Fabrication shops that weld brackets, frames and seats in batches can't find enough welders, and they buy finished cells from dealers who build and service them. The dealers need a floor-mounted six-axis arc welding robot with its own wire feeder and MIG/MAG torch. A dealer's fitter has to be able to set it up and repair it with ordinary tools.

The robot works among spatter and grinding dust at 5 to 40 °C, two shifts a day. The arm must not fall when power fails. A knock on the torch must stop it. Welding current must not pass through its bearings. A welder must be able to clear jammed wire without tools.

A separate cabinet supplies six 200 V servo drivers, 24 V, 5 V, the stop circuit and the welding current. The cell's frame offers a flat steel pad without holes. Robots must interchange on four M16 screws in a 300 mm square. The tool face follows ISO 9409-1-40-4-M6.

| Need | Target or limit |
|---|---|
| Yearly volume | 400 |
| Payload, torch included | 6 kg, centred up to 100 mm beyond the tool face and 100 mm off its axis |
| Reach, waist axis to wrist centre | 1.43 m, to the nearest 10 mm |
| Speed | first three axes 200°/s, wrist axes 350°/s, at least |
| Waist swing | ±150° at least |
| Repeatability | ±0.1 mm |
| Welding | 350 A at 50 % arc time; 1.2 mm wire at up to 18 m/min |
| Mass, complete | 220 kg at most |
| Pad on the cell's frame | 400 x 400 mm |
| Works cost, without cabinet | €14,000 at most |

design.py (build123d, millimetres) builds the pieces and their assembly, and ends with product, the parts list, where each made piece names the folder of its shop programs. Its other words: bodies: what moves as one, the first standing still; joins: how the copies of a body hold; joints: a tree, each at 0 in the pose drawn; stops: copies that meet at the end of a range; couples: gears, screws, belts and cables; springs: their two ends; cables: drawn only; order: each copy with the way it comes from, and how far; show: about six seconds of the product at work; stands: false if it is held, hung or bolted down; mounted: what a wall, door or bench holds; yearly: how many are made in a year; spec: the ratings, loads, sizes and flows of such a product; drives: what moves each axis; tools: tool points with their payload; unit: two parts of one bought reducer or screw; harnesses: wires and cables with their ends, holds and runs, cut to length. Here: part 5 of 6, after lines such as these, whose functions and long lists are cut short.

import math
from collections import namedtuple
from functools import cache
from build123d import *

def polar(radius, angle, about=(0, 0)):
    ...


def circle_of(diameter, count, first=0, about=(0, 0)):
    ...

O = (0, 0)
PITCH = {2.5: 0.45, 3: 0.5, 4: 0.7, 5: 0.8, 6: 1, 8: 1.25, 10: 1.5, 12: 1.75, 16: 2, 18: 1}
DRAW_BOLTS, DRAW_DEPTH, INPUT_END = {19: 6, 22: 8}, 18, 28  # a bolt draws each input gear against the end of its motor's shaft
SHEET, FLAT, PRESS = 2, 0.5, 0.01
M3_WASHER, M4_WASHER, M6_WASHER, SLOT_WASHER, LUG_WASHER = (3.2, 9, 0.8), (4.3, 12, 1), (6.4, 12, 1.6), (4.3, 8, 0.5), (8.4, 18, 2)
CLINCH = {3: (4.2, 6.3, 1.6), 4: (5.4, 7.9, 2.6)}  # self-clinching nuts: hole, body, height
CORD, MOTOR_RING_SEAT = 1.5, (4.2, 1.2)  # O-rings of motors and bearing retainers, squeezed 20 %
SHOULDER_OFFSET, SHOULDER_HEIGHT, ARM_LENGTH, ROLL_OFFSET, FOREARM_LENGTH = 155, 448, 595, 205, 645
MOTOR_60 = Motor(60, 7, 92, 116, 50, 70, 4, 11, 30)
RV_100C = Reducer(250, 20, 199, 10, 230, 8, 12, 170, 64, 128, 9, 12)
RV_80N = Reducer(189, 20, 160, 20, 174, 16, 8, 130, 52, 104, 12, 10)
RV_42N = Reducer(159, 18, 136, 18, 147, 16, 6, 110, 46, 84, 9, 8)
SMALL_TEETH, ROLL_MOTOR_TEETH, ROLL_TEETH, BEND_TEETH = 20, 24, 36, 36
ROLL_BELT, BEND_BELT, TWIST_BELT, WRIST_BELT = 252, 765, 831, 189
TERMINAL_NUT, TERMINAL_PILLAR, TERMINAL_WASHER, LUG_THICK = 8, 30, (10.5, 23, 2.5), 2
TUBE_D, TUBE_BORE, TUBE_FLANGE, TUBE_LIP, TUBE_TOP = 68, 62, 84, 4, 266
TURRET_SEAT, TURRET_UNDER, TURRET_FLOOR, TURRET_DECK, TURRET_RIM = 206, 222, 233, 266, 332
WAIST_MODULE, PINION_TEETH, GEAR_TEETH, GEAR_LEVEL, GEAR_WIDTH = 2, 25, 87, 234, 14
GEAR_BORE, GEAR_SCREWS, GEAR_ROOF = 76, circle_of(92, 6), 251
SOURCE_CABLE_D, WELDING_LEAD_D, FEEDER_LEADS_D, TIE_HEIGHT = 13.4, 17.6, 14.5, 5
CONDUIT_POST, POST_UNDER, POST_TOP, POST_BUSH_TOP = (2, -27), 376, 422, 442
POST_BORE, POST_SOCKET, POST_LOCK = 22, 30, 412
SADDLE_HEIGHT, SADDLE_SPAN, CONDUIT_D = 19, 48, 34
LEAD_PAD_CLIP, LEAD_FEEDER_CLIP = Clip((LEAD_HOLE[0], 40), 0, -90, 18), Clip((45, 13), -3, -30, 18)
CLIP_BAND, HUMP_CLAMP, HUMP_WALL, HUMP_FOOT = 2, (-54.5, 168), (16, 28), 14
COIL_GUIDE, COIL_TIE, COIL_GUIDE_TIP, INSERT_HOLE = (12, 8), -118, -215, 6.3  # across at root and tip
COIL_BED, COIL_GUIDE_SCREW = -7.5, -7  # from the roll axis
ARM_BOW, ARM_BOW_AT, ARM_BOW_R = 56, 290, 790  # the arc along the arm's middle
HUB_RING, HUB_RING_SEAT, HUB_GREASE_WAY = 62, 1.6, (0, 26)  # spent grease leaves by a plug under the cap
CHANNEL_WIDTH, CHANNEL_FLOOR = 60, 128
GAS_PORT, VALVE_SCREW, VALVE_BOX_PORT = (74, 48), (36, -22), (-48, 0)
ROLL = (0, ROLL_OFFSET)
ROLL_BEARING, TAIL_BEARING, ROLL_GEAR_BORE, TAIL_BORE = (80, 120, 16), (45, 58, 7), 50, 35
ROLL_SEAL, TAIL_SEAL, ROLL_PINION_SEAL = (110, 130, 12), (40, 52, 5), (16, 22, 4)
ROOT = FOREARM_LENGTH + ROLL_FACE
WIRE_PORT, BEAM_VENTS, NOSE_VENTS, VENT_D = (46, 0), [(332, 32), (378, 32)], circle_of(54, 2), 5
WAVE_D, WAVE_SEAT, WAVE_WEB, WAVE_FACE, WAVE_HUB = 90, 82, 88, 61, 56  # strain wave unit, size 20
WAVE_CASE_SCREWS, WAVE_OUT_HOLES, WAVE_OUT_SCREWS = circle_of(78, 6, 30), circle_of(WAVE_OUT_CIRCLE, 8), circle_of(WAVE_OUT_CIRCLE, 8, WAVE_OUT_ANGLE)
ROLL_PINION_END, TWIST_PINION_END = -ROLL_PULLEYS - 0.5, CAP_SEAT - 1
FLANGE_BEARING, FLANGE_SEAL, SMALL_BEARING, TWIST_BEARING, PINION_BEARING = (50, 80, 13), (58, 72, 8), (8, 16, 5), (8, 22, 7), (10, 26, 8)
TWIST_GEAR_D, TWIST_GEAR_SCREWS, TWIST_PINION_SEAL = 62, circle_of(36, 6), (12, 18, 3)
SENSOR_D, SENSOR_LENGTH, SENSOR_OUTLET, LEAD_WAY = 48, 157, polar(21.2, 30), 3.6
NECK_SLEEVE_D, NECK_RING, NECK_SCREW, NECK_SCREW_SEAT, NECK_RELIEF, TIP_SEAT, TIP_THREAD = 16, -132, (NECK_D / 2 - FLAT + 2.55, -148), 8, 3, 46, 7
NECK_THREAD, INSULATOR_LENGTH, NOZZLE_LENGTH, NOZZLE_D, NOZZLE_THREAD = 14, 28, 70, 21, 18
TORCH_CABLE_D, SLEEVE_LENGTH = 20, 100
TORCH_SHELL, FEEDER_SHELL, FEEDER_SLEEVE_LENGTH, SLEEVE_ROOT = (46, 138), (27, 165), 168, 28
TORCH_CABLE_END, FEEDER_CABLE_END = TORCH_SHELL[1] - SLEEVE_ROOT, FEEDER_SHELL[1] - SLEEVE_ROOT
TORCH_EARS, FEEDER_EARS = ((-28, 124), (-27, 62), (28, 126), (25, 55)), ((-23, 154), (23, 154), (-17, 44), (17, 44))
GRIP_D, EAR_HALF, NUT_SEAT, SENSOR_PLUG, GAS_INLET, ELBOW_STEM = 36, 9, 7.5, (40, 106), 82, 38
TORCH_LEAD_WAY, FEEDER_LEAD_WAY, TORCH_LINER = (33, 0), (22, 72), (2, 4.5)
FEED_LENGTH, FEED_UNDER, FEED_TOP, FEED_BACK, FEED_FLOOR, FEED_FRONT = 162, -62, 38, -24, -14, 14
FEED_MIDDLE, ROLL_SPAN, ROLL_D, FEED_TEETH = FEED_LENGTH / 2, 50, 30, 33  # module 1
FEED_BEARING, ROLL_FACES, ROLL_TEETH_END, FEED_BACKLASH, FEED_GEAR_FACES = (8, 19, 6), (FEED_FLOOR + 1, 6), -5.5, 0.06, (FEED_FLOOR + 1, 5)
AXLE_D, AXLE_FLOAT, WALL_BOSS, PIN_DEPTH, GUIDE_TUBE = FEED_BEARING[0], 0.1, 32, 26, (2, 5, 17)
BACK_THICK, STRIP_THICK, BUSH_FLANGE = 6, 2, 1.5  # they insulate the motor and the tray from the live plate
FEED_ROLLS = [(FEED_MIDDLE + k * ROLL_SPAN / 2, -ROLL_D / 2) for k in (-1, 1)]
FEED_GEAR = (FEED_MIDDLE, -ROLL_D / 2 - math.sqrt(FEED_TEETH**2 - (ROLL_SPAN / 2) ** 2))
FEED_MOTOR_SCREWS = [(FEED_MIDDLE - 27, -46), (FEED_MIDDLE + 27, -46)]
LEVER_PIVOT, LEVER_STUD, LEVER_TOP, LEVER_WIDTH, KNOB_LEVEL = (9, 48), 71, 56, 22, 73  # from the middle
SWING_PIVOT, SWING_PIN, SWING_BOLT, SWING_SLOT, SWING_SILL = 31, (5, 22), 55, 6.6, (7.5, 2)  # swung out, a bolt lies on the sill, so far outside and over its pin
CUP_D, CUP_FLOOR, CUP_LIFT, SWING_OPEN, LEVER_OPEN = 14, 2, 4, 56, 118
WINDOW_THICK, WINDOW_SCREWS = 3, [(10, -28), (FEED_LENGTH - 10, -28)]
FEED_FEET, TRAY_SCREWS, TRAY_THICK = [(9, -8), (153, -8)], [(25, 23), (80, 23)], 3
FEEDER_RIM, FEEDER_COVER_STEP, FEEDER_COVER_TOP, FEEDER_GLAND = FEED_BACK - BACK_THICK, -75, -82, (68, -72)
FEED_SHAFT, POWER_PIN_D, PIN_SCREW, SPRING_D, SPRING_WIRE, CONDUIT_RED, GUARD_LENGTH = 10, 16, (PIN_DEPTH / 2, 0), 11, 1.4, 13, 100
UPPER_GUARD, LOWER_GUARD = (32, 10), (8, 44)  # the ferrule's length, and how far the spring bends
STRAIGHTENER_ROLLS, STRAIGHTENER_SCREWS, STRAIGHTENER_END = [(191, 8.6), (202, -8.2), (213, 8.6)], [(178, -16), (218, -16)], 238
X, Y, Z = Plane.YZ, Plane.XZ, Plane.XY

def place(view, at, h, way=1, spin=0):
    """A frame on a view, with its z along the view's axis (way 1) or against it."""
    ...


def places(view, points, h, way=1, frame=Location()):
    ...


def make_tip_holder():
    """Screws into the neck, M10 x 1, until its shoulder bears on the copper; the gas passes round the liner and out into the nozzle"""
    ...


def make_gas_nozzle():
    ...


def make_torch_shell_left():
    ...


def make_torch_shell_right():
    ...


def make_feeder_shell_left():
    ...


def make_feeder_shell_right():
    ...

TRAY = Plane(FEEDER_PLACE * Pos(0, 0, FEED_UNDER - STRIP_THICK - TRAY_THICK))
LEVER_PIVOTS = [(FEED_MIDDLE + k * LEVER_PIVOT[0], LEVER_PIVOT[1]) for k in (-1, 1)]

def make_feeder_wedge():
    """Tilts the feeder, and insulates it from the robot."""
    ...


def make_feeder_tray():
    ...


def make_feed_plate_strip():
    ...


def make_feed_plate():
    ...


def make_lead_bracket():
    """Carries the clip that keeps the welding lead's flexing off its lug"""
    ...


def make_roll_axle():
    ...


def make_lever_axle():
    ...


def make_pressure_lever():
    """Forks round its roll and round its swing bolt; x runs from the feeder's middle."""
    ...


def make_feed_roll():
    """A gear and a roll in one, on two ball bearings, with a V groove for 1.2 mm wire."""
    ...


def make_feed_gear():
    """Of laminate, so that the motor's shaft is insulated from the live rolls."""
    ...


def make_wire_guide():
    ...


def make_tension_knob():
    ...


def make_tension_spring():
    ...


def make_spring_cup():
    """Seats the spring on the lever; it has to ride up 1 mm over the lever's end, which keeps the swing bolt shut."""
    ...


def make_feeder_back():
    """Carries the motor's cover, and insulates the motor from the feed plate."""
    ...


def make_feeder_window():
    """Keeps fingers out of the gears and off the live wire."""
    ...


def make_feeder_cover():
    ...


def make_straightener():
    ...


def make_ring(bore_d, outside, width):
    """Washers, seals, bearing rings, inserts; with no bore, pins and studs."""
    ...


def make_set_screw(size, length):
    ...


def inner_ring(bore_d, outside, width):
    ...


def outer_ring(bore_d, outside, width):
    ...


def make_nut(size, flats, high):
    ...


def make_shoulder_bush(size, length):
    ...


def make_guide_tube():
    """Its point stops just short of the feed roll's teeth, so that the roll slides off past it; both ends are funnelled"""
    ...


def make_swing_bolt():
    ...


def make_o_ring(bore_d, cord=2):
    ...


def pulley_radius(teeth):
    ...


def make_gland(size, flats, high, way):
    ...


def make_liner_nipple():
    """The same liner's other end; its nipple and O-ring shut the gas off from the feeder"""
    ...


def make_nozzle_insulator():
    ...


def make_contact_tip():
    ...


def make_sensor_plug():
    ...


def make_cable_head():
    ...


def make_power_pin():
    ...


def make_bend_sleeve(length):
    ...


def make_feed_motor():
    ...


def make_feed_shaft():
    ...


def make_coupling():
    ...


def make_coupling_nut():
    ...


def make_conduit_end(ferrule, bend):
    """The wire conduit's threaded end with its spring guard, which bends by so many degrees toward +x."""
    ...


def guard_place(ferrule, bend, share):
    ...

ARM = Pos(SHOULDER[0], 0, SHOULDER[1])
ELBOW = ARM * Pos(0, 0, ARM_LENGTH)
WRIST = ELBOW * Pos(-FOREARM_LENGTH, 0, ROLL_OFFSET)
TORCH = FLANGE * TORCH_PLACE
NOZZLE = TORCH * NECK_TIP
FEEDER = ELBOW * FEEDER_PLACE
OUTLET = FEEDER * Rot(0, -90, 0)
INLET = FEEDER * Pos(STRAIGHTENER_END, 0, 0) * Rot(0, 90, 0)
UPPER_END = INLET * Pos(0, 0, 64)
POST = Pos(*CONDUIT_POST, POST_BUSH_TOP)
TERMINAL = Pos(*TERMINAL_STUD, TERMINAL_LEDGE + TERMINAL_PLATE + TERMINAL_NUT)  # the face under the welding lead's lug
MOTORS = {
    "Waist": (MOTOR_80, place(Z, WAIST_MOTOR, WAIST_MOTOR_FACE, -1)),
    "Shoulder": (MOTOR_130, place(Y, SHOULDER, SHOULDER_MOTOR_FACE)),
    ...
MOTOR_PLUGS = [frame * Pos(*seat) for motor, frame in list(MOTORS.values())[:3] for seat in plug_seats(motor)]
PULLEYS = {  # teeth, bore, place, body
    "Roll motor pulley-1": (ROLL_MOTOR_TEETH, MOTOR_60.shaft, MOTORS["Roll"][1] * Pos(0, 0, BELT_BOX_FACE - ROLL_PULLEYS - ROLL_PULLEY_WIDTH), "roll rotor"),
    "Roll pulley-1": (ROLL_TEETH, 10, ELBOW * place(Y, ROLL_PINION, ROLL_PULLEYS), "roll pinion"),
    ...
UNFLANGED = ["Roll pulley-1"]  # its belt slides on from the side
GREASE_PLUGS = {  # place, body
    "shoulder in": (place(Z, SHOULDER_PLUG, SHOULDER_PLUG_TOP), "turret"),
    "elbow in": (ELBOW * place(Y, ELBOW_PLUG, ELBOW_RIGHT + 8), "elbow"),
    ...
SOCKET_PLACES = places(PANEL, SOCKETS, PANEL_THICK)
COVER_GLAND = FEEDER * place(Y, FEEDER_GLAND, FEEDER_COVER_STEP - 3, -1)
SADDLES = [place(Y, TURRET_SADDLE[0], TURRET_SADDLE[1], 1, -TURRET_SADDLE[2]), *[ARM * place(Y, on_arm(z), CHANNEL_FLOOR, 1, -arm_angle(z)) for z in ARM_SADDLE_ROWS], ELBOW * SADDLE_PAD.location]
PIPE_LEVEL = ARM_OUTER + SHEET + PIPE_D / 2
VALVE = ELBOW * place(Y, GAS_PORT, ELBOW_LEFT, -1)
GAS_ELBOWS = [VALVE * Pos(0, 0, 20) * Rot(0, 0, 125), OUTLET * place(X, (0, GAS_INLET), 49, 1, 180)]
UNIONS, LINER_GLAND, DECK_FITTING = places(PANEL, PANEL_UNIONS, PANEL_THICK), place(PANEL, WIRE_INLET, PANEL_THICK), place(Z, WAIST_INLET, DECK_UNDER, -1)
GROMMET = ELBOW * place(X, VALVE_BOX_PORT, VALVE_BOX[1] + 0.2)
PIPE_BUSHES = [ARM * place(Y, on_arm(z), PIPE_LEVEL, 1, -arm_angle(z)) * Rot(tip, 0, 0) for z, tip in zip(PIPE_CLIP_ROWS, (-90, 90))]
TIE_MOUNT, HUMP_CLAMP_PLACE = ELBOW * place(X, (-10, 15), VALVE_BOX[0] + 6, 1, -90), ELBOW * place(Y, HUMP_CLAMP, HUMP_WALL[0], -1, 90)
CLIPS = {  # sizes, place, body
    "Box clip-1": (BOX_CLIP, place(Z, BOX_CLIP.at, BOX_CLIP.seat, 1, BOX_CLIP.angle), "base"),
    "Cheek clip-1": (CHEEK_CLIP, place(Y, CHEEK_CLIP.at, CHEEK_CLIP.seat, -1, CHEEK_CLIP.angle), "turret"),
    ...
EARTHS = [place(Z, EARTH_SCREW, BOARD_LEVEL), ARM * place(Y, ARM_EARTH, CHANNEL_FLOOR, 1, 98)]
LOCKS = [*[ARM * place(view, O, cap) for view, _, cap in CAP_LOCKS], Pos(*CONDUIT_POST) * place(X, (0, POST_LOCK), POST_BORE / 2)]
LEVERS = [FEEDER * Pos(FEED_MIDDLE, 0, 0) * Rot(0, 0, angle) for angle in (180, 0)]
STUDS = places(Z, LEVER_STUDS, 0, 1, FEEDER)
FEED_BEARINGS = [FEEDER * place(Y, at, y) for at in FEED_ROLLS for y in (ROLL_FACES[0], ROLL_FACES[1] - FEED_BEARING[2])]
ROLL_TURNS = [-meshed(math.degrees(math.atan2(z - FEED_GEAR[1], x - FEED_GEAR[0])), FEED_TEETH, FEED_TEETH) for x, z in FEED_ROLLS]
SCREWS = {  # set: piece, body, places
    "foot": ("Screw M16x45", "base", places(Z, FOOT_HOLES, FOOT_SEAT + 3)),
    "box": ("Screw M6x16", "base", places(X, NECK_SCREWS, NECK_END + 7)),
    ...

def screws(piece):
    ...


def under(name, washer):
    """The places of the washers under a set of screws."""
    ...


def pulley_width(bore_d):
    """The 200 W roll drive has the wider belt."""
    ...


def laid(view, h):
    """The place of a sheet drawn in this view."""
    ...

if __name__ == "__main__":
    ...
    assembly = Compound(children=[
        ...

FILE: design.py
        NOZZLE * make_nozzle_insulator(),  # Nozzle insulator-1
        NOZZLE * make_tip_holder(),  # Tip holder-1
        NOZZLE * Pos(0, 0, TIP_SEAT) * make_contact_tip(),  # Contact tip-1

        NOZZLE * Pos(0, 0, INSULATOR_LENGTH - NECK_THREAD) * make_gas_nozzle(),  # Gas nozzle-1
        TORCH * make_cable_head(),  # Cable head-1
        TORCH * Pos(0, 0, TORCH_SHELL[1]) * make_bend_sleeve(SLEEVE_LENGTH),  # Torch sleeve-1
        TORCH * make_torch_shell_left(),  # Torch shell left-1
        TORCH * make_torch_shell_right(),  # Torch shell right-1
        TORCH * Pos(SENSOR_PLUG[0], 0, SENSOR_PLUG[1]) * make_sensor_plug(),  # Sensor plug-1
        OUTLET * make_power_pin(),  # Power pin-1
        OUTLET * make_liner_nipple(),  # Liner nipple-1
        OUTLET * Pos(0, 0, 5 - PIN_DEPTH) * make_o_ring(TORCH_LINER[1], CORD),  # Liner O-ring-1
        *[frame * make_ring(*LUG_WASHER) for frame in under("welding lug", LUG_WASHER)],  # Lug washer
        OUTLET * Pos(0, 0, FEEDER_SHELL[1]) * make_bend_sleeve(FEEDER_SLEEVE_LENGTH),  # Feeder sleeve-1
        OUTLET * make_feeder_shell_left(),  # Feeder shell left-1
        OUTLET * make_feeder_shell_right(),  # Feeder shell right-1
        *[frame * make_nut(3, 5.5, 2.4) for frame in places(Y, TORCH_EARS, NUT_SEAT, 1, TORCH) + places(Y, FEEDER_EARS, NUT_SEAT, 1, OUTLET)],  # Nut M3
        ELBOW * make_feeder_wedge(),  # Feeder wedge-1
        *[frame * make_ring(*M6_WASHER) for name in ("wedge", "torch holder", "terminal plate") for frame in under(name, M6_WASHER)],  # Washer M6
        ELBOW * TRAY.location * make_feeder_tray(),  # Feeder tray-1
        FEEDER * make_feed_plate(),  # Feed plate-1
        FEEDER * laid(X, LEAD_FEEDER_CLIP.seat) * make_lead_bracket(),  # Lead bracket-1
        FEEDER * laid(Z, FEED_UNDER - STRIP_THICK) * make_feed_plate_strip(),  # Feed plate strip-1
        *[frame * make_shoulder_bush(6, TRAY_THICK - 0.2) for frame in places(TRAY, FEED_FEET, 0, -1, ELBOW)],  # Insulating bush M6
        *[frame * make_shoulder_bush(5, FEED_FLOOR - FEED_BACK - 0.2) for frame in places(Y, FEED_MOTOR_SCREWS, FEED_FLOOR, 1, FEEDER)],  # Insulating bush M5
        *[FEEDER * place(X, O, x, way) * make_guide_tube() for x, way in ((PIN_DEPTH + 0.2, 1), (FEED_LENGTH - PIN_DEPTH - 0.2, -1))],  # Guide tube
        FEEDER * place(Y, PIN_SCREW, POWER_PIN_D / 2 + 7) * make_set_screw(8, 8),  # Set screw M8-1
        FEEDER * laid(Y, FEED_BACK) * make_feeder_back(),  # Feeder back-1
        FEEDER * make_feed_motor(),  # Feed motor-1
        FEEDER * place(Y, FEED_GEAR, 0) * make_feed_shaft(),  # Feed shaft-1
        FEEDER * place(Y, FEED_GEAR, 0) * make_feed_gear(),  # Feed gear-1
        *[FEEDER * place(Y, at, 0, 1, spin) * make_feed_roll() for at, spin in zip(FEED_ROLLS, ROLL_TURNS)],  # Feed roll
        *[frame * make_roll_axle() for frame in places(Y, FEED_ROLLS, 0, 1, FEEDER)],  # Roll axle
        *[frame * inner_ring(*FEED_BEARING) for frame in FEED_BEARINGS],  # Feed bearing inner
        *[frame * outer_ring(*FEED_BEARING) for frame in FEED_BEARINGS],  # Feed bearing outer
        *[frame * make_pressure_lever() for frame in LEVERS],  # Pressure lever
        *[frame * make_lever_axle() for frame in places(Y, LEVER_PIVOTS, 0, 1, FEEDER)],  # Lever axle
        *[frame * place(Y, (ROLL_SPAN / 2, ROLL_D / 2), -4.5) * make_ring(10, ROLL_D, 9) for frame in LEVERS],  # Pressure roll
        *[frame * place(Y, (ROLL_SPAN / 2, ROLL_D / 2), -LEVER_WIDTH / 2) * make_ring(0, 10 + PRESS, LEVER_WIDTH) for frame in LEVERS],  # Pressure roll pin
        *[frame * Pos(0, 0, SWING_PIVOT) * make_swing_bolt() for frame in STUDS],  # Swing bolt
        *[frame * place(Y, (0, SWING_PIVOT), FEED_FRONT, -1) * make_ring(0, SWING_PIN[0] + PRESS, SWING_PIN[1]) for frame in STUDS],  # Swing pin
        *[frame * Pos(0, 0, LEVER_TOP) * make_spring_cup() for frame in STUDS],  # Spring cup
        *[frame * Pos(0, 0, LEVER_TOP + CUP_FLOOR) * make_tension_spring() for frame in STUDS],  # Tension spring
        *[frame * Pos(0, 0, KNOB_LEVEL) * make_tension_knob() for frame in STUDS],  # Tension knob
        FEEDER * make_wire_guide(),  # Wire guide-1
        FEEDER * laid(Y, FEED_FRONT + WINDOW_THICK) * make_feeder_window(),  # Feeder window-1
        FEEDER * make_straightener(),  # Straightener-1
        *[frame * make_ring(5, 16, 5) for frame in places(Y, STRAIGHTENER_ROLLS, -2.5, 1, FEEDER)],  # Straightener roll
        FEEDER * make_feeder_cover(),  # Feeder cover-1
        COVER_GLAND * make_gland(20, 28, 36, FEEDER_LEADS_D),  # Feeder gland-1
        COVER_GLAND * Pos(0, 0, -3) * make_ring(20.5, 40, 3),  # Gland washer-1
        COVER_GLAND * Pos(0, 0, -9.5) * make_nut(20, 24, 4),  # Feeder gland nut-1
        INLET * make_coupling(),  # Coupling-1
        INLET * make_coupling_nut(),  # Coupling nut-1
        UPPER_END * make_conduit_end(*UPPER_GUARD),  # Upper conduit end-1
        POST * make_conduit_end(*LOWER_GUARD),  # Lower conduit end-1
        *screws("Bright screw M2.5x8"),  # Bright screw M2.5x8
        *screws("Bright screw M3x8"),  # Bright screw M3x8
        *screws("Bright screw M3x20"),  # Bright screw M3x20
        *screws("Bright screw M4x6"),  # Bright screw M4x6
        *screws("Bright screw M4x8"),  # Bright screw M4x8
        *screws("Bright screw M4x30"),  # Bright screw M4x30
        *screws("Bright screw M5x12"),  # Bright screw M5x12
        *screws("Earth screw M5x12"),  # Earth screw M5x12
        *screws("Bright screw M8x16"),  # Bright screw M8x16
        *screws("Painted screw M3x8"),  # Painted screw M3x8
        *screws("Painted screw M3x16"),  # Painted screw M3x16
        *screws("Painted screw M4x8"),  # Painted screw M4x8
        *screws("Painted screw M4x16"),  # Painted screw M4x16
        *screws("Painted screw M4x20"),  # Painted screw M4x20
        *screws("Painted screw M8x40"),  # Painted screw M8x40
        *screws("Screw M3x6"),  # Screw M3x6
        *screws("Screw M3x8"),  # Screw M3x8
        *screws("Screw M4x8"),  # Screw M4x8
        *screws("Screw M4x10"),  # Screw M4x10
        *screws("Screw M4x16"),  # Screw M4x16
        *screws("Screw M4x25"),  # Screw M4x25
        *screws("Screw M5x10"),  # Screw M5x10
        *screws("Screw M5x16"),  # Screw M5x16
        *screws("Screw M5x20"),  # Screw M5x20
        *screws("Screw M5x25"),  # Screw M5x25
        *screws("Screw M6x16"),  # Screw M6x16
        *screws("Screw M6x20"),  # Screw M6x20
        *screws("Screw M6x25"),  # Screw M6x25
        *screws("Screw M6x30"),  # Screw M6x30
        *screws("Screw M6x40"),  # Screw M6x40
        *screws("Screw M8x20"),  # Screw M8x20
        *screws("Screw M8x25"),  # Screw M8x25
        *screws("Screw M8x30"),  # Screw M8x30
        *screws("Screw M8x35"),  # Screw M8x35
        *screws("Screw M10x35"),  # Screw M10x35
        *screws("Screw M12x35"),  # Screw M12x35
        *screws("Screw M16x45"),  # Screw M16x45
    ])


# ---------------------------------------------------------------- wiring
# All rails come from the controller's cabinet, which holds the six drivers, the brake outputs and the stop circuit
# (its two contactors cut the drivers' supply, and the brakes fall in).
#   200 V three-phase, a driver an axis, power socket: waist 4.1 A, shoulder 8.2 A, elbow 4.1 A, roll 1.5 A, bend and twist 1.1 A; peaks three times that
#   24 V brakes, an output an axis, power socket: 0.3 to 0.8 A
#   24 V feed motor 3 A and gas valve 0.2 A, power socket
#   5 V encoders 0.6 A, signal socket, by way of the battery board, which adds 3.6 V; a screened RS-485 pair an axis
#   24 V shock sensor loop 10 mA, signal socket, on by the torch cable's insulated control pair to the sensor's contact; it opens the stop circuit
#   welding current 350 A at 50 % arc time (250 A without end), by the inlet gland to the terminal under its hood
UP, DOWN, LEFT, RIGHT, FRONT, BACK = [0, 0, 1], [0, 0, -1], [0, -1, 0], [0, 1, 0], [-1, 0, 0], [1, 0, 0]
MOTOR_LEADS = {"Waist": ("AWG20", 4.1, 0.4), "Shoulder": ("AWG16", 8.2, 0.8), "Elbow": ("AWG20", 4.1, 0.4), "Roll": ("AWG22", 1.5, 0.4), "Bend": ("AWG24", 1.1, 0.3), "Twist": ("AWG24", 1.1, 0.3)}


def spot(frame, x=0, y=0, z=0):
    return [round(v, 3) for v in (frame * Pos(x, y, z)).position]


def heading(frame, x=0, y=0, z=1):
    return [round(v, 6) for v in (frame * Pos(x, y, z)).position - frame.position]


def led(frame, *points):
    return [spot(frame, *point) for point in points]


def end(on, by, frame, **more):
    """A harness's end that leaves along the frame's z."""
    return {"on": on, "by": by, "at": spot(frame), "out": heading(frame), "row": heading(frame, 1, 0, 0)} | more


def held(by, frame, at=(0, 0, 0), along=(0, 0, 1)):
    return {"by": by, "at": spot(frame, *at), "along": heading(frame, *along)}


def clipped(copy, way=1):
    clip, frame, _ = CLIPS[copy]
    return held(copy, frame, (0, 0, clip.size / 2 + CLIP_BAND), (way, 0, 0))


def earthed(n):
    return {"on": f"Earth lock washer-{n + 1}", "by": "ring M5", "at": spot(EARTHS[n], 0, 0, 1), "out": heading(EARTHS[n], 1, 0, 0), "row": heading(EARTHS[n])}


def inline(by, frame, way, mates, **more):
    """One half of a plug pair, on the elbow unless another body is named."""
    return {"by": by, "body": "elbow", "at": spot(frame), "out": heading(frame, 0, 0, way), "row": heading(frame, 1, 0, 0), "mates": mates} | more


def motor_plug(n):
    return f"{('Motor', 'Encoder')[n % 2]} plug-{n // 2 + 1}"


def motor_ends(*names):
    ends = {}
    for name in names:
        n, (motor, frame) = list(MOTORS).index(name), MOTORS[name]
        for k, (kind, plug) in enumerate((("power", "Micro-Fit 2x3"), ("encoder", "JST PHD 2x3"))):
            if n < 3:
                found = end(f"{name} motor-1", "M17 6", MOTOR_PLUGS[2 * n + k] * Pos(0, 6, 13), drawn=motor_plug(2 * n + k))
            else:
                found = end(f"{name} motor-1", plug, frame * Pos(-6 - 6 * k, 8 - 18 * k, -motor.length) * Rot(180, 0, 0))
            ends[f"{name.lower()} {kind}"] = found | {"keyed": "coded housing, and the lead's length"}
    return ends


def motor_wires(name, start, finish):
    """An axis' wires and its data pair. An end is named with the pins that come before this axis' own: start for power, supply and data, finish for power and encoder."""
    axis, (size, amps, brake) = list(MOTORS).index(name) + 1, MOTOR_LEADS[name]
    power = [(f"U{axis}", size, "red", amps), (f"V{axis}", size, "white", amps), (f"W{axis}", size, "black", amps), ("PE", size, "green-yellow", 0), (f"BRAKE+{axis}", "AWG24", "yellow", brake), (f"BRAKE-{axis}", "AWG24", "blue", brake)]
    supply = [("ENC_5V", "AWG26", "red", 0.1), ("0V", "AWG26", "black", 0.1), (f"BAT{axis}", "AWG26", "orange", 0.001)]
    data = [(f"DATA{axis}+", "white", 0.02), (f"DATA{axis}-", "blue", 0.02), (f"SCREEN{axis}", "screen", 0)]
    wires = [[net, f"{a}.{i + k}", f"{b}.{j + k}", f"{gauge} PTFE flex 600 V {colour}", load]
             for cores, (a, i), (b, j) in zip((power, supply), start, finish) for k, (net, gauge, colour, load) in enumerate(cores, 1)]
    (a, i), (b, j) = start[2], finish[1]
    cores = [[net, str(i + k), str(j + 3 + k), colour, load] for k, (net, colour, load) in enumerate(data, 1)]
    return wires, {"kind": "2x0.14 screened twisted pair robot cable 600 V", "d": 3, "from": a, "to": b, "cores": cores}


def at_base(name):
    n = list(MOTORS).index(name)
    return ("power", 6 * n), ("encoders", 3 * n), ("signal", 3 * n)


def at_elbow(name):
    before = 6 * WRIST_AXES.index(name)
    return ("wrist power", before), ("wrist signal", before), ("wrist signal", before + 3)


def at_motor(name):
    return (f"{name.lower()} power", 0), (f"{name.lower()} encoder", 0)


ARM_AXES, WRIST_AXES = list(MOTORS)[:4], list(MOTORS)[4:]
MOTOR_WIRES, ENCODER_PAIRS = zip(*[motor_wires(name, at_base(name), at_elbow(name) if name in WRIST_AXES else at_motor(name)) for name in MOTORS])
WRIST_WIRES, WRIST_PAIRS = zip(*[motor_wires(name, at_elbow(name), at_motor(name)) for name in WRIST_AXES])
WRIST_PLUGS = {  # behind the elbow's side cover
    "wrist power": ("Micro-Fit 2x6", ELBOW * Plane((-28, 42, 126), (0.42, 0, 0.9), (-0.9, 0, 0.42)).location),
    "wrist signal": ("Micro-Fit 2x7", ELBOW * Plane((-22, 0, 123), (0.42, 0, 0.9), (-0.9, 0, 0.42)).location),
}
LEAD_PLUGS = {  # the wrist motors' own leads end in the open beam, under the forearm's cover
    f"{name} {kind}": (by, WRIST * place(X, at, 256, -1, 90))
    for name, kind, by, at in (("bend", "power", "Micro-Fit 2x3", (80, 52)), ("bend", "encoder", "Micro-Fit 2x4", (58, 74)), ("twist", "power", "Micro-Fit 2x3", (80, 30)), ("twist", "encoder", "Micro-Fit 2x4", (60, 54)))
}
CONTROL_PLUG = FEEDER * Plane((30, -52, -22), RIGHT, DOWN).location
HOSE = "sleeve 31"  # soft protective hose; its fine ribs are left off
FEEDER_PLUG = ELBOW * place(X, VALVE_BOX_PORT, 84, 1, 90)
FEEDER_WIRES = [("FEED+", "AWG18 PTFE flex 600 V red", 3), ("FEED-", "AWG18 PTFE flex 600 V black", 3), ("TACHO+", "AWG26 PTFE flex 600 V white", 0.01), ("TACHO-", "AWG26 PTFE flex 600 V grey", 0.01), ("SHOCK+", "AWG26 PTFE flex 600 V brown", 0.01), ("SHOCK-", "AWG26 PTFE flex 600 V blue", 0.01)]
SHOCK_CORES = [["SHOCK+", "1", "1", "brown", 0.01], ["SHOCK-", "2", "2", "blue", 0.01]]
FEEDER_CORES = [[net, str(n + 1), str(n + 1), kind.split()[-1], amps] for n, (net, kind, amps) in enumerate(FEEDER_WIRES)]


def feeder_wires(plug, pins):
    return [[net, f"{plug}.{n + 1}", pin, kind, amps] for n, ((net, kind, amps), pin) in enumerate(zip(FEEDER_WIRES, pins.split()))]


# Through the waist each bundle has its own greased sleeve, from clip to clip; the fine-stranded wires lie untied in it, so that each twists by itself.
BODY_HARNESS = {
    "name": "Body",
    "after": "Encoder plug-3",
    "ends": {
        "power": end("Base socket-1", "screw", SOCKET_PLACES[0] * place(Z, O, -8, -1), keyed="coding pins", pins={str(k + 1): spot(SOCKET_PLACES[0], 5 * (k // 6) - 15, 4.5 * (k % 6) - 11.25, -8) for k in range(42)}),
        "signal": end("Base socket-2", "screw", SOCKET_PLACES[1] * place(Z, O, -8, -1), keyed="coding pins", pins={str(k + 1): spot(SOCKET_PLACES[1], 5 * (k // 6) - 10, 4.5 * (k % 6) - 11.25, -8) for k in range(25)}),
        "earth": earthed(0),
        "arm earth": earthed(1),
        "supply": {"board": "Battery board-1", "ref": "J1"},
        "encoders": {"board": "Battery board-1", "ref": "J2"},
        "gas in": end("Bulkhead union-1", "fitting", UNIONS[0] * place(Z, O, -22, -1)),
        "gas out": end("Gas valve-1", "fitting", VALVE * place(Z, (37, -23), -28, -1)),
        "valve": end("Gas valve-1", "spade 4.8", VALVE * place(Z, (16, -10), -62, -1)),
        "feeder": inline("Mini-Fit 2x3", FEEDER_PLUG, -1, "Feeder.plug", fitted_in_place=True),
        **{name: inline(by, frame, -1, f"Wrist.{name}", fitted_in_place=True) for name, (by, frame) in WRIST_PLUGS.items()},
        **motor_ends(*ARM_AXES),
    },
    "holds": {
        "sockets": {"at": [250, -40, 68], "along": [-1, 0, -0.4]},
        "box": clipped("Box clip-1"),
        "cheek": clipped("Cheek clip-1"),
        "tub": {"at": [-62, -84, 345], "along": [-0.4, -0.9, -0.2]},
        "tray": clipped("Tray clip-1"),
        **{f"saddle {n + 1}": held(f"Conduit saddle-{n + 1}", frame, (0, 0, SADDLE_HEIGHT), (0, -1, 0)) for n, frame in enumerate(SADDLES)},
        "elbow": {"at": spot(ELBOW, -126, 34, 92), "along": BACK},
        "valve box": {"tie": "Tie mount-1", "at": spot(TIE_MOUNT, 0, 0, TIE_HEIGHT + 5.5), "along": heading(TIE_MOUNT, 1, 0, 0)},
    },
    "runs": [
        ["power", 120, "sockets"], ["signal", 85, "sockets"], ["gas in", 135, [280, 14, 80], "sockets"], ["supply", 135, [268, 10, 80], "sockets"], ["encoders", 150, [225, 34, 88], [270, 4, 78], "sockets"],
        ["earth", 85, [275, -68, 62], "sockets"],
        {"via": ["sockets", 56, "box"], "cover": "braid"},
        {"via": ["box", 510, [110, -45, 56], [40, -30, 36], [4, -2, 75], [4, 0, 140], [4, -2, 255], "cheek"], "cover": "sleeve"},
        {"via": ["cheek", 120, [-20, -32, 362], "tub"], "cover": "sleeve"},
        {"via": ["tub", 150, [-85, -106, 345], [-120, -56, 365], "shoulder power"], "cover": "sleeve"},
        {"via": ["tub", 150, [-90, -120, 340], [-150, -120, 350], "shoulder encoder"], "cover": "sleeve"},
        {"via": ["tub", 150, [-66, -135, 320], [-36, -158, 305], "waist power"], "cover": "sleeve"},
        {"via": ["tub", 135, [-68, -140, 340], [-42, -158, 350], "waist encoder"], "cover": "sleeve"},
        {"via": ["box", 585, [120, -20, 56], [50, 5, 30], [4, 14, 60], [2, 16, 140], [2, 14, 240], [6, 30, 305], "tray"], "cover": "sleeve"},
        {"via": ["tray", 255, [92, 118, 272], [70, 143, 250], [-15, 143, 244], "saddle 1"], "cover": "sleeve"},
        {"via": ["saddle 1", 336, [-168, 163, 412], "saddle 2"], "cover": HOSE},
        ["saddle 2", 85, "arm earth"],
        {"via": ["saddle 2", 409, spot(ARM, ARM_BOW, CHANNEL_FLOOR + SADDLE_HEIGHT, ARM_BOW_AT), "saddle 3"], "cover": HOSE},
        {"via": ["saddle 3", 287, [-146, 152, 1030], [-206, 130, 1116], "saddle 4"], "cover": HOSE},
        {"via": ["saddle 4", 102, spot(ELBOW, -167, 58, 88), "elbow"], "cover": "braid"},
        ["elbow", 68, "roll power"], ["elbow", 70, "roll encoder"],
        {"via": ["elbow", 293, *led(ELBOW, (-60, 42, 112), (-22, 20, 98), (10, -25, 84), (50, -22, 63)), "valve box"], "cover": "braid"},
        ["valve box", 180, *led(ELBOW, (85, 10, -25), (112, 10, 5)), "gas out"], ["valve box", 130, *led(ELBOW, (80, 15, -15), (90, 25, 20)), "valve"],
        {"via": ["valve box", 150, *led(ELBOW, (72, -20, -45), (45, -36, -60), (18, -40, -50)), "elbow power"], "cover": "sleeve"},
        {"via": ["valve box", 225, *led(ELBOW, (72, -14, -45), (45, -22, -62), (-8, -50, -56)), "elbow encoder"], "cover": "sleeve"},
        ["valve box", 80, spot(ELBOW, 64, -28, -18), "feeder"],
        {"via": ["elbow", 173, *led(ELBOW, (-70, 48, 100), (-20, 47, 95), (0, 45, 102)), "wrist power"], "cover": "ties"},
        {"via": ["elbow", 223, *led(ELBOW, (-70, 48, 106), (-15, 46, 103), (10, 38, 101), (20, 20, 103), (12, 3, 107)), "wrist signal"], "cover": "ties"},
    ],
    "wires": sum(MOTOR_WIRES, []) + feeder_wires("feeder", "power.37 power.38 signal.22 signal.23 signal.24 signal.25") + [
        ["GAS+", "power.39", "valve.1", "AWG22 PTFE flex 600 V brown", 0.2], ["GAS-", "power.40", "valve.2", "AWG22 PTFE flex 600 V blue", 0.2],
        ["PE", "power.41", "earth.1", "AWG14 PTFE 600 V green-yellow", 0], ["PE", "power.42", "arm earth.1", "AWG16 PTFE flex 600 V green-yellow", 0],
        ["+5V", "signal.19", "supply.1", "AWG22 PTFE 600 V red", 0.6], ["0V", "signal.20", "supply.2", "AWG22 PTFE 600 V black", 0.6], ["BAT_SENSE", "signal.21", "supply.3", "AWG26 PTFE 600 V orange", 0.001],
    ],
    "cables": [*ENCODER_PAIRS, {"kind": "PU hose 6x4", "d": 6, "from": "gas in", "to": "gas out"}],
}
# In the roll shaft the wrist harness lies in a greased coil round its guide; the coil winds up or opens by half a turn, and so takes half the roll in bending.
COIL_R, COIL_START, COIL_PITCH = 17, -146, 54
COIL = [(COIL_START - COIL_PITCH * k / 6, *polar(COIL_R, 210 - 60 * k, ROLL)) for k in range(8)]
WRIST_HARNESS = {
    "name": "Wrist",
    "after": "Forearm-1",
    "ends": {
        **{name: inline(by, frame, 1, f"Body.{name}", after="Encoder plug-3") for name, (by, frame) in WRIST_PLUGS.items()},
        **{name: inline(by, frame, 1, f"{name.capitalize()} lead.plug", body="forearm", after="@twist motor", keyed="coloured housing, and the lead's length") for name, (by, frame) in LEAD_PLUGS.items()},
    },
    "holds": {
        "hump": held("Hump clamp-1", HUMP_CLAMP_PLACE, (0, 0, HUMP_FOOT), (1, 0, 0)),
        "guide": {"tie": "Coil guide-1", "at": spot(ELBOW, COIL_TIE, 0, ROLL_OFFSET + COIL_BED), "along": FRONT},
        "root": clipped("Forearm clip-2", -1), "forearm": clipped("Forearm clip-1", -1),
    },
    "runs": [
        ["wrist power", 70, "hump"], ["wrist signal", 57, "hump"],
        {"via": ["hump", 86, spot(ELBOW, -61, 1, 192), "guide"], "cover": "sleeve"},
        {"via": ["guide", 220, *led(ELBOW, *COIL), "root"], "cover": "sleeve"},
        {"via": ["root", 200, *led(WRIST, (ROOT - 6, *WIRE_PORT), (340, 48, 10)), "forearm"], "cover": "sleeve"},
        ["forearm", 90, spot(WRIST, 222, 68, 32), "bend power"], ["forearm", 112, spot(WRIST, 214, 56, 44), "bend encoder"],
        ["forearm", 72, spot(WRIST, 228, 68, 22), "twist power"], ["forearm", 100, spot(WRIST, 218, 58, 34), "twist encoder"],
    ],
    "wires": sum(WRIST_WIRES, []),
    "cables": [pair | {"kind": "2x0.14 screened twisted pair thin-wall ETFE robot cable 600 V", "d": 2.4} for pair in WRIST_PAIRS],
}


def motor_lead(name, kind, length, *points):
    """One of the two leads that a wrist motor comes with."""
    (motor, frame), (by, plug), encoder = MOTORS[name], LEAD_PLUGS[f"{name.lower()} {kind}"], kind == "encoder"
    wires, pair = motor_wires(name, (("plug", 0), ("plug", 0), ("plug", 3)), (("motor", 0), ("motor", 0)))
    return {
        "name": f"{name} {kind} lead",
        "after": "@twist motor",
        "ends": {"motor": end(f"{name} motor-1", "lead", frame * place(Y, (0, -26 if encoder else -13), motor.square / 2 + 3)), "plug": inline(by, plug, -1, f"Wrist.{name.lower()} {kind}", body="forearm")},
        "runs": [{"via": ["motor", length, *led(WRIST, *points), "plug"], "cover": "sleeve"}],
        "wires": wires[6:] if encoder else wires[:6],
        "cables": [pair] * encoder,
    }


WRIST_MOTOR_LEADS = [
    motor_lead("Bend", "power", 90, (314, 70, 32)), motor_lead("Bend", "encoder", 115, (314, 50, 30)),
    motor_lead("Twist", "power", 135, (352, 80, 24)), motor_lead("Twist", "encoder", 150, (352, 62, 22), (312, 60, 24)),
]
GREASE_LINE = {
    "name": "Grease line",
    "after": "@panel",
    "ends": {"nipple": end("Grease union-1", "fitting", UNIONS[1] * place(Z, O, -22, -1)), "deck": end("Deck fitting-1", "fitting", DECK_FITTING * Pos(0, 0, 16))},
    "runs": [["nipple", 300, [240, 100, 100], [170, 74, 104], [80, 62, 88], "deck"]],
    "cables": [{"kind": "PA hose 6x3", "d": 6, "from": "nipple", "to": "deck"}],
}
FEEDER_HARNESS = {
    "name": "Feeder",
    "after": "@cable end",
    "ends": {
        "plug": inline("Mini-Fit 2x3", FEEDER_PLUG, 1, "Body.feeder", fitted_in_place=True),
        "cores": {"by": "strip", "body": "elbow", "at": spot(COVER_GLAND, 0, 0, -14), "along": RIGHT},
        "motor": end("Feed motor-1", "Mini-Fit 2x2", FEEDER * place(Z, (FEED_MIDDLE + 18, FEEDER_RIM - 16), -54, -1)),
        "sensor": inline("Micro-Fit 2x1", CONTROL_PLUG, 1, "Control lead.plug"),
    },
    "holds": {"grommet": held("Grommet-1", GROMMET), "gland": held("Feeder gland-1", COVER_GLAND, (0, 0, 20), (0, 0, -1))},
    "runs": [
        ["plug", 39.3, "grommet"], {"via": ["grommet", 385, [21, -52, 1043], [-3, -119, 1053], [-110, -150, 1175], "gland"], "cover": "ties"}, ["gland", 34, "cores"],
        ["cores", 60, spot(FEEDER, 80, -46, -82), "motor"],
        ["cores", 75, spot(FEEDER, 50, -46, -66), "sensor"],
    ],
    "wires": feeder_wires("cores", "motor.1 motor.2 motor.3 motor.4 sensor.1 sensor.2"),
    "cables": [
        {"kind": "2x1.0 black cable", "d": 7.5, "from": "plug", "to": "cores", "cores": FEEDER_CORES[:2]},
        {"kind": "4x0.25 black cable", "d": 7, "from": "plug", "to": "cores", "cores": FEEDER_CORES[2:]},
    ],
}
# 50 mm2 in five rope-laid cores, which bear twice the twist and half the radius of one thick cable; they share one 50 mm2 tube lug at each end.
# They stand along the waist axis from the base's floor to the clip high on the cheek.
LEAD_CORES = 5
WELDING_LEAD = {
    "name": "Welding lead",
    "after": "@pipe",
    "ends": {
        "terminal": {"on": "Terminal stud-1", "by": "ring M10", "at": spot(TERMINAL), "out": LEFT, "row": UP, "amps": 250, "mm2": 50, "fitted_in_place": True},
        "pin": {"on": "Power pin-1", "by": "ring M8", "at": spot(OUTLET, 16, 0, 14), "out": RIGHT, "row": heading(OUTLET, 1, 0, 0), "amps": 250, "mm2": 50, "fitted_in_place": True},
    },
    "holds": {
        "box": clipped("Lead clip-1", -1), "cheek": clipped("Lead clip-2"), "pad": clipped("Lead clip-3"), "feeder": clipped("Lead clip-4"),
        **{name: held(f"Pipe bush-{n + 1}", frame, (0, 0, 4)) for n, (name, frame) in enumerate(zip(("pipe foot", "pipe head"), PIPE_BUSHES))},
    },
    "runs": [
        {"via": ["terminal", 47, "box"], "cover": "shrink"},
        {"via": ["box", 870, [232, -78, 140], [180, -68, 102], [100, -70, 92], [0, -85, 66], [-70, -55, 36], [-62, -5, 28], [-17, 3, 70], [-17, 3, 160], [-17, 2, 255], [-36, -11, 320], "cheek"], "cover": "sleeve"},
        {"via": ["cheek", 390, [-56, -34, 406], [-66, -56, 376], [-90, -54, 320], [-135, -48, 280], [-156, -18, 250], [-156, 40, 247], "pad"], "cover": "sleeve"},
        {"via": ["pad", 420, [-163, 170, 250], [-150, 212, 315], [-140, 220, 413], "pipe foot"], "cover": "spiral"},
        {"via": ["pipe foot", 406.5, spot(ARM, ARM_BOW, PIPE_LEVEL, ARM_BOW_AT), "pipe head"], "cover": "sleeve"},
        {"via": ["pipe head", 470, [-140, 200, 1190], [-143, 136, 1312], "feeder"], "cover": "spiral"},
        {"via": ["feeder", 35, "pin"], "cover": "shrink"},
    ],
    "wires": [["WELD+", "terminal.1", "pin.1", "10 mm2 silicone flex 600 V black", 250 / LEAD_CORES] for _ in range(LEAD_CORES)],
}
GAS_HOSE = {
    "name": "Gas hose",
    "ends": {name: end(f"Gas elbow-{n + 1}", "fitting", GAS_ELBOWS[n] * place(X, O, 20)) for n, name in enumerate(("valve", "pin"))},
    "runs": [["valve", 395, [-120, -88, 1153], [-170, -100, 1242], [-131, -95, 1340], [-158, -77, 1392], "pin"]],
    "cables": [{"kind": "black PU hose 10x6", "d": 10, "from": "valve", "to": "pin"}],
}
SENSOR_LEAD = {
    "name": "Sensor lead",
    "ends": {
        "plug": end("Torch shell right-1", "M8 3", TORCH * Pos(SENSOR_PLUG[0], 0, SENSOR_PLUG[1] + 29), drawn="Sensor plug-1"),
        "cable": end("Torch sleeve-1", "mould", TORCH * Pos(0, -15, TORCH_SHELL[1] + 45) * Rot(160, 0, 0)),
    },
    "runs": [["plug", 255, *led(TORCH, (52, -5, 156), (66, -16, 135), (58, -27, 90), (32, -35, 68), (8, -34, 100)), "cable"]],
    "cables": [{"kind": "2x0.14 black cable", "d": 3.2, "from": "plug", "to": "cable", "cores": [["SHOCK+", "1", "1", "brown", 0.01], ["SHOCK-", "3", "2", "blue", 0.01]]}],
}

SENSOR_TAIL = {  # the sensor's own lead, from its contact to the socket
    "name": "Sensor tail",
    "after": "Sensor plug-1",
    "ends": {
        "contact": end("Shock sensor-1", "lead", TORCH * Pos(*SENSOR_OUTLET)),
        "socket": end("Sensor plug-1", "solder", TORCH * place(Z, (SENSOR_PLUG[0], 0), SENSOR_PLUG[1] - 7, -1)),
    },
    "runs": [["contact", 110, *led(TORCH, (31, 2, 42), (*TORCH_LEAD_WAY, 63)), "socket"]],
    "cables": [{"kind": "2x0.14 black cable", "d": 3.2, "from": "contact", "to": "socket", "cores": SHOCK_CORES}],
}
CONTROL_LEAD = {  # the torch cable's control pair, where it leaves the sleeve at the feeder; it plugs in under the motor's cover
    "name": "Control lead",
    "after": "@cable end",
    "ends": {
        "cable": end("Feeder sleeve-1", "mould", OUTLET * Plane((*polar(GRIP_D / 2, -30), FEEDER_SHELL[1] - 25), RIGHT, (0.6, 0, -1)).location),
        "plug": inline("Micro-Fit 2x1", CONTROL_PLUG, -1, "Feeder.sensor", fitted_in_place=True),
    },
    "runs": [["cable", 200, *led(OUTLET, (23, -9, 100), (FEEDER_LEAD_WAY[0], -18, FEEDER_LEAD_WAY[1]), (10, -32, 35), (0, FEEDER_RIM - 2.5, 0)), "plug"]],
    "cables": [{"kind": "2x0.14 black cable", "d": 3.2, "from": "cable", "to": "plug", "cores": SHOCK_CORES}],
}
HARNESSES = [BODY_HARNESS, WRIST_HARNESS, *WRIST_MOTOR_LEADS, GREASE_LINE, FEEDER_HARNESS, WELDING_LEAD, GAS_HOSE, SENSOR_LEAD, SENSOR_TAIL, CONTROL_LEAD]


def through(body, frame, z, way=1):
    return [body, spot(frame, 0, 0, z), heading(frame, 0, 0, way)]


# The welding wire is live all along. Both its conduits are a wear liner in a steel spiral under an insulating jacket.
# The inner one is gripped by the panel's plastic gland, rises to the waist axis on 150 mm radius, and swivels in the post's bush, so that the waist doesn't wring it.
CABLES = [  # the inner conduit, the conduit to the feeder, and the torch cable
    {"d": CONDUIT_RED, "finish": "black plastic", "through": [
        through("base", LINER_GLAND, 40, -1), through("base", LINER_GLAND, -12, -1), through("base", LINER_GLAND, -112, -1),
        ["base", [142, 3, 56], [-1, -0.14, 0]], ["base", [37, -12, 100], [-1, -0.14, 1]], ["base", [-7, -18, 206], UP],
        through("turret", POST, POST_UNDER - POST_BUSH_TOP - 2), through("turret", POST, POST_UNDER - POST_BUSH_TOP + POST_SOCKET - 4)]},
    {"d": CONDUIT_RED, "finish": "#8c1c1e plastic", "through": [
        through("turret", POST, 1), through("turret", POST * guard_place(*LOWER_GUARD, 0.5), 0), through("turret", POST * guard_place(*LOWER_GUARD, 1), 16),
        ["turret", [195, -19, 582], [1, 0, 0.03]], ["turret", [352, -17, 680], UP],
        through("elbow", UPPER_END * guard_place(*UPPER_GUARD, 1), 16, -1), through("elbow", UPPER_END, 1, -1)]},
    # Bought ready-made: the wire's liner, with current, gas and the sensor's pair round it.
    # It runs outside the wrist, so programs keep roll and twist within its slack; drawn as one plain cable
    {"d": TORCH_CABLE_D, "finish": "black rubber", "through": [
        through("elbow", OUTLET, FEEDER_CABLE_END), through("elbow", OUTLET, FEEDER_SHELL[1] + FEEDER_SLEEVE_LENGTH), ["elbow", [-810, 0, 1613], [-1, 0, -0.2]],
        through("flange", TORCH, TORCH_SHELL[1] + SLEEVE_LENGTH, -1), through("flange", TORCH, TORCH_CABLE_END, -1)]},
]


# ---------------------------------------------------------------- the product
ORANGE, GREY, BLACK, RED = "#f5820f paint", "#38383d paint", "black plastic", "#b3161c plastic"


def made(material, finish, *names):
    return {name: {"folder": name.lower().replace(" ", "_"), "material": material, "finish": finish} for name in names}


def bought(what, finish="steel", grams=None, material="steel", threads=()):
    return {"bought": what, "finish": finish, "material": material} | ({"grams": grams} if grams else {}) | ({"threads": threads} if threads else {})


def threads(points, size, start, end, view=Z, male=False, pitch=None):
    return [{"male": male, "d": size, "pitch": pitch or PITCH[size], "from": spot(place(view, at, start)), "to": spot(place(view, at, end))} for at in points]


def copies(piece, count):
    return [f"{piece}-{n + 1}" for n in range(count)]


def screw_set(name):
    """The copies that make up one set of screws."""
    piece, sets = SCREWS[name][0], list(SCREWS)
    before = sum(len(SCREWS[other][2]) for other in sets[: sets.index(name)] if SCREWS[other][0] == piece)
    return copies(piece, before + len(SCREWS[name][2]))[before:]


def put(names, way, travel=120):
    return {"put": names.split(", ") if isinstance(names, str) else names, "from": way, "travel": travel}


def steer(copy, *moves):
    return {"put": [copy], "path": list(moves)}


def screw_in(*sets, travel=60):
    return [put(screw_set(name), heading(SCREWS[name][2][0]), travel) for name in sets]


def group(name, steps, way, travel=200):
    return [{"group": name, "steps": steps}, put("@" + name, way, travel)]


def set_screw(copy):
    return f"Set screw M3-{list(PULLEYS).index(copy) + 1}"


def grease_plug(name):
    return f"Grease plug-{list(GREASE_PLUGS).index(name) + 1}"


def plug_up(*names, travel=60):
    return [put(grease_plug(name), heading(GREASE_PLUGS[name][0]), travel) for name in names]


def lock(*numbers):
    return [put(f"Lock screw-{n}", heading(LOCKS[n - 1]), 40) for n in numbers]


def clip_on(*names):
    return [step for copy in names for step in (put(copy, heading(CLIPS[copy][1]), 50), *screw_in(copy, travel=50))]


def fit_pulley(copy, way):
    return [put(copy, way, 40), put(set_screw(copy), heading(PULLEYS[copy][2], 1, 0, 0), 20)]


def hinge(name, on, moves, frame, z=0, span=None):
    return {"name": name, "type": "hinge", "on": on, "moves": moves, "at": spot(frame, 0, 0, z), "axis": heading(frame)} | ({"range": span} if span else {})


def lever_joints(side, frame):
    """To open the feeder, the cup rides up, the bolt swings out of the lever's fork, and the lever flips up."""
    cup, bolt, lever = (f"{side} {name}" for name in ("cup", "bolt", "lever"))
    return [
        hinge(cup, bolt, cup, frame * Pos(LEVER_STUD, 0, 0), LEVER_TOP, [0, CUP_LIFT]) | {"type": "slide"},
        hinge(bolt, "elbow", bolt, frame * place(Y, (LEVER_STUD, SWING_PIVOT), 0), 0, [0, SWING_OPEN]) | {"after": {cup: CUP_LIFT}, "holds_by": "hand"},
        hinge(lever, "elbow", lever, frame * place(Y, LEVER_PIVOT, 0, -1), 0, [0, LEVER_OPEN]) | {"after": {cup: CUP_LIFT, bolt: SWING_OPEN}},
    ]


def servomotor(name, watts, case, rotor, finish):
    motor, what = MOTORS[name][0], f"AC servomotor 200 V {watts} W, {MOTORS[name][0].square} mm flange, 24 V brake, absolute encoder ({name.lower()})"
    tapped = threads(circle_of(motor.circle, 4, 45), motor.screw, 0, -motor.flange) if motor.square < 80 else ()
    centre = threads([O], DRAW_BOLTS[motor.shaft], motor.reach, motor.reach - DRAW_DEPTH) if motor.shaft in DRAW_BOLTS else ()
    return {f"{name} motor": bought(what, finish, case, threads=tapped), f"{name} rotor": bought(what, grams=rotor, threads=centre)}


def reducer(name, what, unit, case, output, pinion):
    tapped = threads(circle_of(unit.out_circle, unit.out_screws), unit.out_screw, unit.face, unit.face - 20)
    return {f"{name} reducer case": bought(what, grams=case), f"{name} reducer output": bought(what, grams=output, threads=tapped), f"{name} reducer input": bought(what, grams=pinion)}


def rings(name, what, inner=None, outer=None):
    return {f"{name} inner": bought(what, grams=inner), f"{name} outer": bought(what, grams=outer)}


def both_rings(name, n=1):
    return [f"{name} inner-{n}", f"{name} outer-{n}"]


WAIST_REDUCER, BEND_REDUCER = "hollow cycloidal reducer RV-100C, 36.75:1", "hollow strain wave reducer, size 20, 50:1, with crossed-roller bearing"
ROLL_GEARS, TWIST_GEARS, FEED_MOTOR = "hypoid reducer gear set 45:1, offset 25", "hypoid reducer gear set 50:1, offset 23", "wire feed worm gear motor 24 V 65 W, 230 rpm"
SENSOR = "torch shock sensor 350 A: brass core with neck clamp and O-ring in an insulating housing, normally closed contact on its own lead"
SOCKET = "heavy-duty connector set, size 16 B, 72 crimp contacts: bulkhead socket, coding pins, levers and hood"
PIECES = {
    **made("mild steel S235", GREY, "Floor plate"),
    **made("cast iron", GREY, "Base"),
    **made("ductile iron", GREY, "Turret"),
    **made("aluminium A356", GREY, "Connector box"),
    **made("aluminium A356", ORANGE, "Lower arm", "Elbow housing", "Belt cover", "Forearm", "Forearm cover", "Wrist body"),
    **made("steel DC01", GREY, "Box lid", "Connector panel", "Turret lid", "Turret side plate"),
    **made("steel DC01", ORANGE, "Harness cover", "Valve lid", "Elbow side cover", "Elbow back cover", "Elbow flank cover", "Pad plate", "Wrist cover"),
    **made("steel DC01", "black paint", "Feeder tray"),
    **made("steel DC01", "zinc steel", "Wrist motor plate"),
    **made("mild steel S235", ORANGE, "Cable pipe"),
    **made("aluminium 6061-T6", ORANGE, "Roll motor plate", "Shoulder cap", "Elbow cap", "Roll retainer", "Pinion cap", "Flange retainer"),
    **made("aluminium 6061-T6", "aluminium", "Roll spacer", "Pinion spacer", "Zero block", "Torch mount", "Torch bracket", "Feed plate", "Pressure lever", "Wire guide", "Straightener"),
    **made("alloy steel 42CrMo4", "steel", "Cable tube", "Roll shaft", "Pivot shaft", "Tool flange"),
    **made("case-hardening steel 16MnCr5", "steel", "Centre gear", "Waist pinion", "Feed roll"),
    **made("copper", "copper", "Torch neck"),
    **made("copper", "chrome", "Gas nozzle"),
    **made("brass C360", "brass", "Tip holder"),
    **made("phenolic laminate", "#8d8a84 plastic", "Feed gear"),
    **made("phenolic laminate", BLACK, "Feeder wedge", "Feeder back", "Feed plate strip", "Holder insulator", "Holder plate"),
    **made("aluminium A356", "black paint", "Torch holder"),
    **made("PA12", BLACK, "Tension knob", "Coil guide"),
    **made("PC-ABS V0", BLACK, "Feeder cover"),
    **made("PA6-GF30 V0", RED, "Torch shell left", "Torch shell right", "Feeder shell left", "Feeder shell right"),
    **made("PC-ABS V0", "#38383d plastic", "Inlet cover"),
    **made("PC-ABS V0", "#f5820f plastic", "Cable guard"),
    **made("spring steel", "steel", "Tension spring"),
    **made("FR4", "green plastic", "Battery board"),
    **made("aluminium 6061-T6", "aluminium", "Pulley spacer"),
    **made("acrylic", "clear", "Feeder window"),
    **made("steel DC01", "steel", "Roll gear shim", "Twist gear shim"),
    **made("alloy steel 42CrMo4", "blackened steel", "Idler eccentric", "Roll axle", "Lever axle"),
    **made("steel C45", "blackened steel", "Shoulder screw ring", "Elbow screw ring", "Pivot spacer"),
    **made("steel C45", "zinc steel", "Spring cup"),
    **made("steel DC01", "zinc steel", "Lead bracket"),
    **made("acetal (POM)", BLACK, "Tube lining", "Post bush"),
    **made("phenolic laminate", BLACK, "Terminal plate"),
    **servomotor("Waist", 750, 2500, 600, "aluminium"),
    **servomotor("Shoulder", 1500, 6200, 1800, "#1d1d1f paint"),
    **servomotor("Elbow", 750, 2500, 600, "aluminium"),
    **servomotor("Roll", 200, 1050, 250, "aluminium"),
    **servomotor("Bend", 100, 560, 120, "aluminium"),
    **servomotor("Twist", 100, 560, 120, "aluminium"),
    "Motor plug": bought("servomotor power plug, right-angled, keyed, IP67", BLACK, 12, "PBT-GF30"),
    "Encoder plug": bought("servomotor encoder plug, right-angled, with its own key, IP67", BLACK, 12, "PBT-GF30"),
    "Waist reducer case": bought(WAIST_REDUCER, grams=7000),
    "Waist reducer carrier": bought(WAIST_REDUCER, grams=11000, threads=threads(circle_of(RV_100C.out_circle, RV_100C.out_screws), 12, -RV_100C.face, 22 - RV_100C.face)),
    "Waist reducer input": bought(WAIST_REDUCER, grams=1400, threads=threads(GEAR_SCREWS, 6, GEAR_LEVEL - TURRET_SEAT, GEAR_LEVEL - TURRET_SEAT - 12)),
    **reducer("Shoulder", "cycloidal reducer RV-80N, 129:1", RV_80N, 2700, 6600, 450),
    **reducer("Elbow", "cycloidal reducer RV-42N, 126:1", RV_42N, 1900, 4400, 450),
    "Bend reducer case": bought(BEND_REDUCER, grams=370, threads=threads(WAVE_CASE_SCREWS, 4, WAVE_SEAT, WAVE_SEAT - 12)),
    "Bend reducer output": bought(BEND_REDUCER, grams=260, threads=threads(WAVE_OUT_HOLES, 4, WAVE_FACE, WAVE_FACE + 9)),
    "Bend reducer input": bought(BEND_REDUCER, grams=90),
    "Roll gear": bought(ROLL_GEARS, grams=620),
    "Roll pinion": bought(ROLL_GEARS, grams=80, threads=threads([O], 4, ROLL_PINION_END, ROLL_PINION_END - 9)),
    "Twist gear": bought(TWIST_GEARS, grams=310),
    "Twist pinion": bought(TWIST_GEARS, grams=23, threads=threads([O], 3, TWIST_PINION_END, TWIST_PINION_END - 7)),
    **rings("Roll bearing", "crossed-roller bearing RB8016, 80 x 120 x 16", 220, 480),
    **rings("Flange bearing", "crossed-roller bearing RB5013, 50 x 80 x 13", 85, 185),
    **rings("Tail bearing", "ball bearing 6809, 45 x 58 x 7", 14, 26),
    **rings("Pinion bearing", "sealed angular contact ball bearing 7000, 10 x 26 x 8", 6, 13),
    **rings("Twist bearing", "sealed angular contact ball bearing 708, 8 x 22 x 7", 4, 8),
    **rings("Wrist bearing", "BEARING 688"),
    **rings("Feed bearing", "ball bearing 698-2RS, 8 x 19 x 6", 2, 5),
    "Idler": bought("ball bearing 63800-2Z, 10 x 19 x 7", grams=7),
    "Pressure roll": bought("BEARING 6200"),
    "Straightener roll": bought("BEARING 625"),
    "Waist seal": bought("lip seal 68 x 90 x 10", "black rubber", 40, "rubber NBR"),
    "Roll seal": bought("lip seal 110 x 130 x 12", "black rubber", 70, "rubber NBR"),
    "Flange seal": bought("lip seal 58 x 72 x 8", "black rubber", 18, "rubber NBR"),
    **{f"{name} seal": bought("lip seal {} x {} x {}".format(*size), "black rubber", grams, "rubber NBR") for name, size, grams in (("Tail", TAIL_SEAL, 8), ("Roll pinion", ROLL_PINION_SEAL, 2), ("Twist pinion", TWIST_PINION_SEAL, 1))},
    **{f"{name} O-ring": bought(f"ORING {unit.pilot - 3.2:g}x2", "black rubber", material="rubber NBR") for name, unit in (("Waist", RV_100C), ("Shoulder", RV_80N), ("Elbow", RV_42N))},
    **{f"{name} motor O-ring": bought(f"ORING {MOTORS[name][0].pilot}x{CORD}", "black rubber", material="rubber NBR") for name in ("Waist", "Shoulder", "Elbow")},
    **{f"{name} retainer O-ring": bought(f"ORING {bearing[1]}x{CORD}", "black rubber", material="rubber NBR") for name, bearing in (("Roll", ROLL_BEARING), ("Flange", FLANGE_BEARING))},
    **{f"{name} O-ring": bought(f"ORING {bore_d:g}x{cord:g}", "black rubber", material="rubber NBR") for name, bore_d, cord in (("Tube", TUBE_D, 2), ("Hub", HUB_RING, 2), ("Deck", 10, CORD), ("Liner", TORCH_LINER[1], CORD))},
    **{f"Clinch nut M{size}": bought(f"self-clinching nut M{size}, knurled, for 2 mm sheet", "zinc steel", threads=threads([O], size, -1.4, high)) for size, (_, _, high) in CLINCH.items()},
    **{copy[:-2]: bought(f"timing pulley S3M, {teeth} teeth, bore {bore_d}" + " with keyway" * (bore_d == MOTOR_60.shaft) + ", no flanges" * (copy in UNFLANGED), "aluminium", None, "aluminium",
                         threads([(0, pulley_width(bore_d) / 2)], 3, pulley_radius(teeth), bore_d / 2, X)) for copy, (teeth, bore_d, _, _) in PULLEYS.items()},
    "Pivot pulley": bought(f"timing pulley S3M, {SMALL_TEETH} teeth, D bore 8, no flanges", "aluminium", None, "aluminium"),
    **{f"{name} belt": bought(f"toothed belt S3M-{length}, {wide} wide", "black rubber", material="rubber CR") for name, length, wide in (("Roll", ROLL_BELT, 10), ("Bend", BEND_BELT, 6), ("Twist", TWIST_BELT, 6), ("Wrist", WRIST_BELT, 6))},
    "Base socket": bought(SOCKET, "#77777b paint", 260, "aluminium"),
    "Coding pin": bought(SOCKET, "zinc steel", 2),
    "Socket levers": bought(SOCKET, "stainless steel", 60, "stainless steel 304"),
    "Power hood": bought(SOCKET, "#77777b paint", 330, "aluminium"),
    "Signal hood": bought(SOCKET, "#77777b paint", 290, "aluminium"),
    "Inlet gland": bought("cable gland M25", "chrome", 70, "brass", threads([O], 25, 0, -10, male=True, pitch=1.5)),
    "Inlet gland nut": bought("gland nut M25", "chrome", 12, "brass", threads([O], 25, 0, 5, pitch=1.5)),
    **{f"Terminal {name}": bought(f"brass hexagon screw DIN 933 M10 x {length}", "brass", None, "brass", threads([O], 10, 0, -length, male=True)) for name, length in (("stud", 35), ("screw", 16))},
    "Terminal nut": bought("brass nut DIN 934 M10", "brass", None, "brass", threads([O], 10, 0, TERMINAL_NUT)),
    "Terminal pillar": bought("brass coupling nut DIN 6334 M10", "brass", None, "brass", threads([O], 10, 0, TERMINAL_PILLAR)),
    "Terminal washer": bought("conical spring washer DIN 6796 10", "zinc steel"),  # the power source's lug goes under it
    "Feeder gland": bought("cable gland M20", "#f5820f plastic", 16, "PA6", threads([O], 20, 0, -10, male=True, pitch=1.5)),
    "Feeder gland nut": bought("gland nut M20", BLACK, 2, "PA6", threads([O], 20, 0, 4, pitch=1.5)),
    "Gland washer": bought("washer 20.5 x 40 x 3", "zinc steel"),
    "Lifting eye": bought("lifting eye bolt DIN 580 M10", "zinc steel", 110, threads=threads([O], 10, 0, -17, male=True)),
    "Grease plug": bought("screw plug M8", "zinc steel", threads=threads([O], 8, 0, -8, male=True)),
    "Outlet plug": bought("headless screw plug M6 with sealing coat", "zinc steel", threads=threads([O], 6, 0, -6, male=True)),
    "Conduit saddle": bought("hose clip 34", BLACK, None, "PA6"),
    "Bulkhead union": bought("push-in bulkhead union M12 x 1 for 6 mm hose", "chrome", 22, "brass", threads([O], 12, 0, -12, male=True, pitch=1)),
    "Grease union": bought("bulkhead grease nipple M12 x 1 for 6 mm line", "zinc steel", 22, threads=threads([O], 12, 0, -12, male=True, pitch=1)),
    "Deck fitting": bought("grease line fitting M8 for 6 mm line", "chrome", 12, "brass", threads([O], 8, 0, -8, male=True)),
    "Liner gland": bought("plastic cable gland M20", BLACK, 12, "PA6", threads([O], 20, 0, -10, male=True, pitch=1.5)),
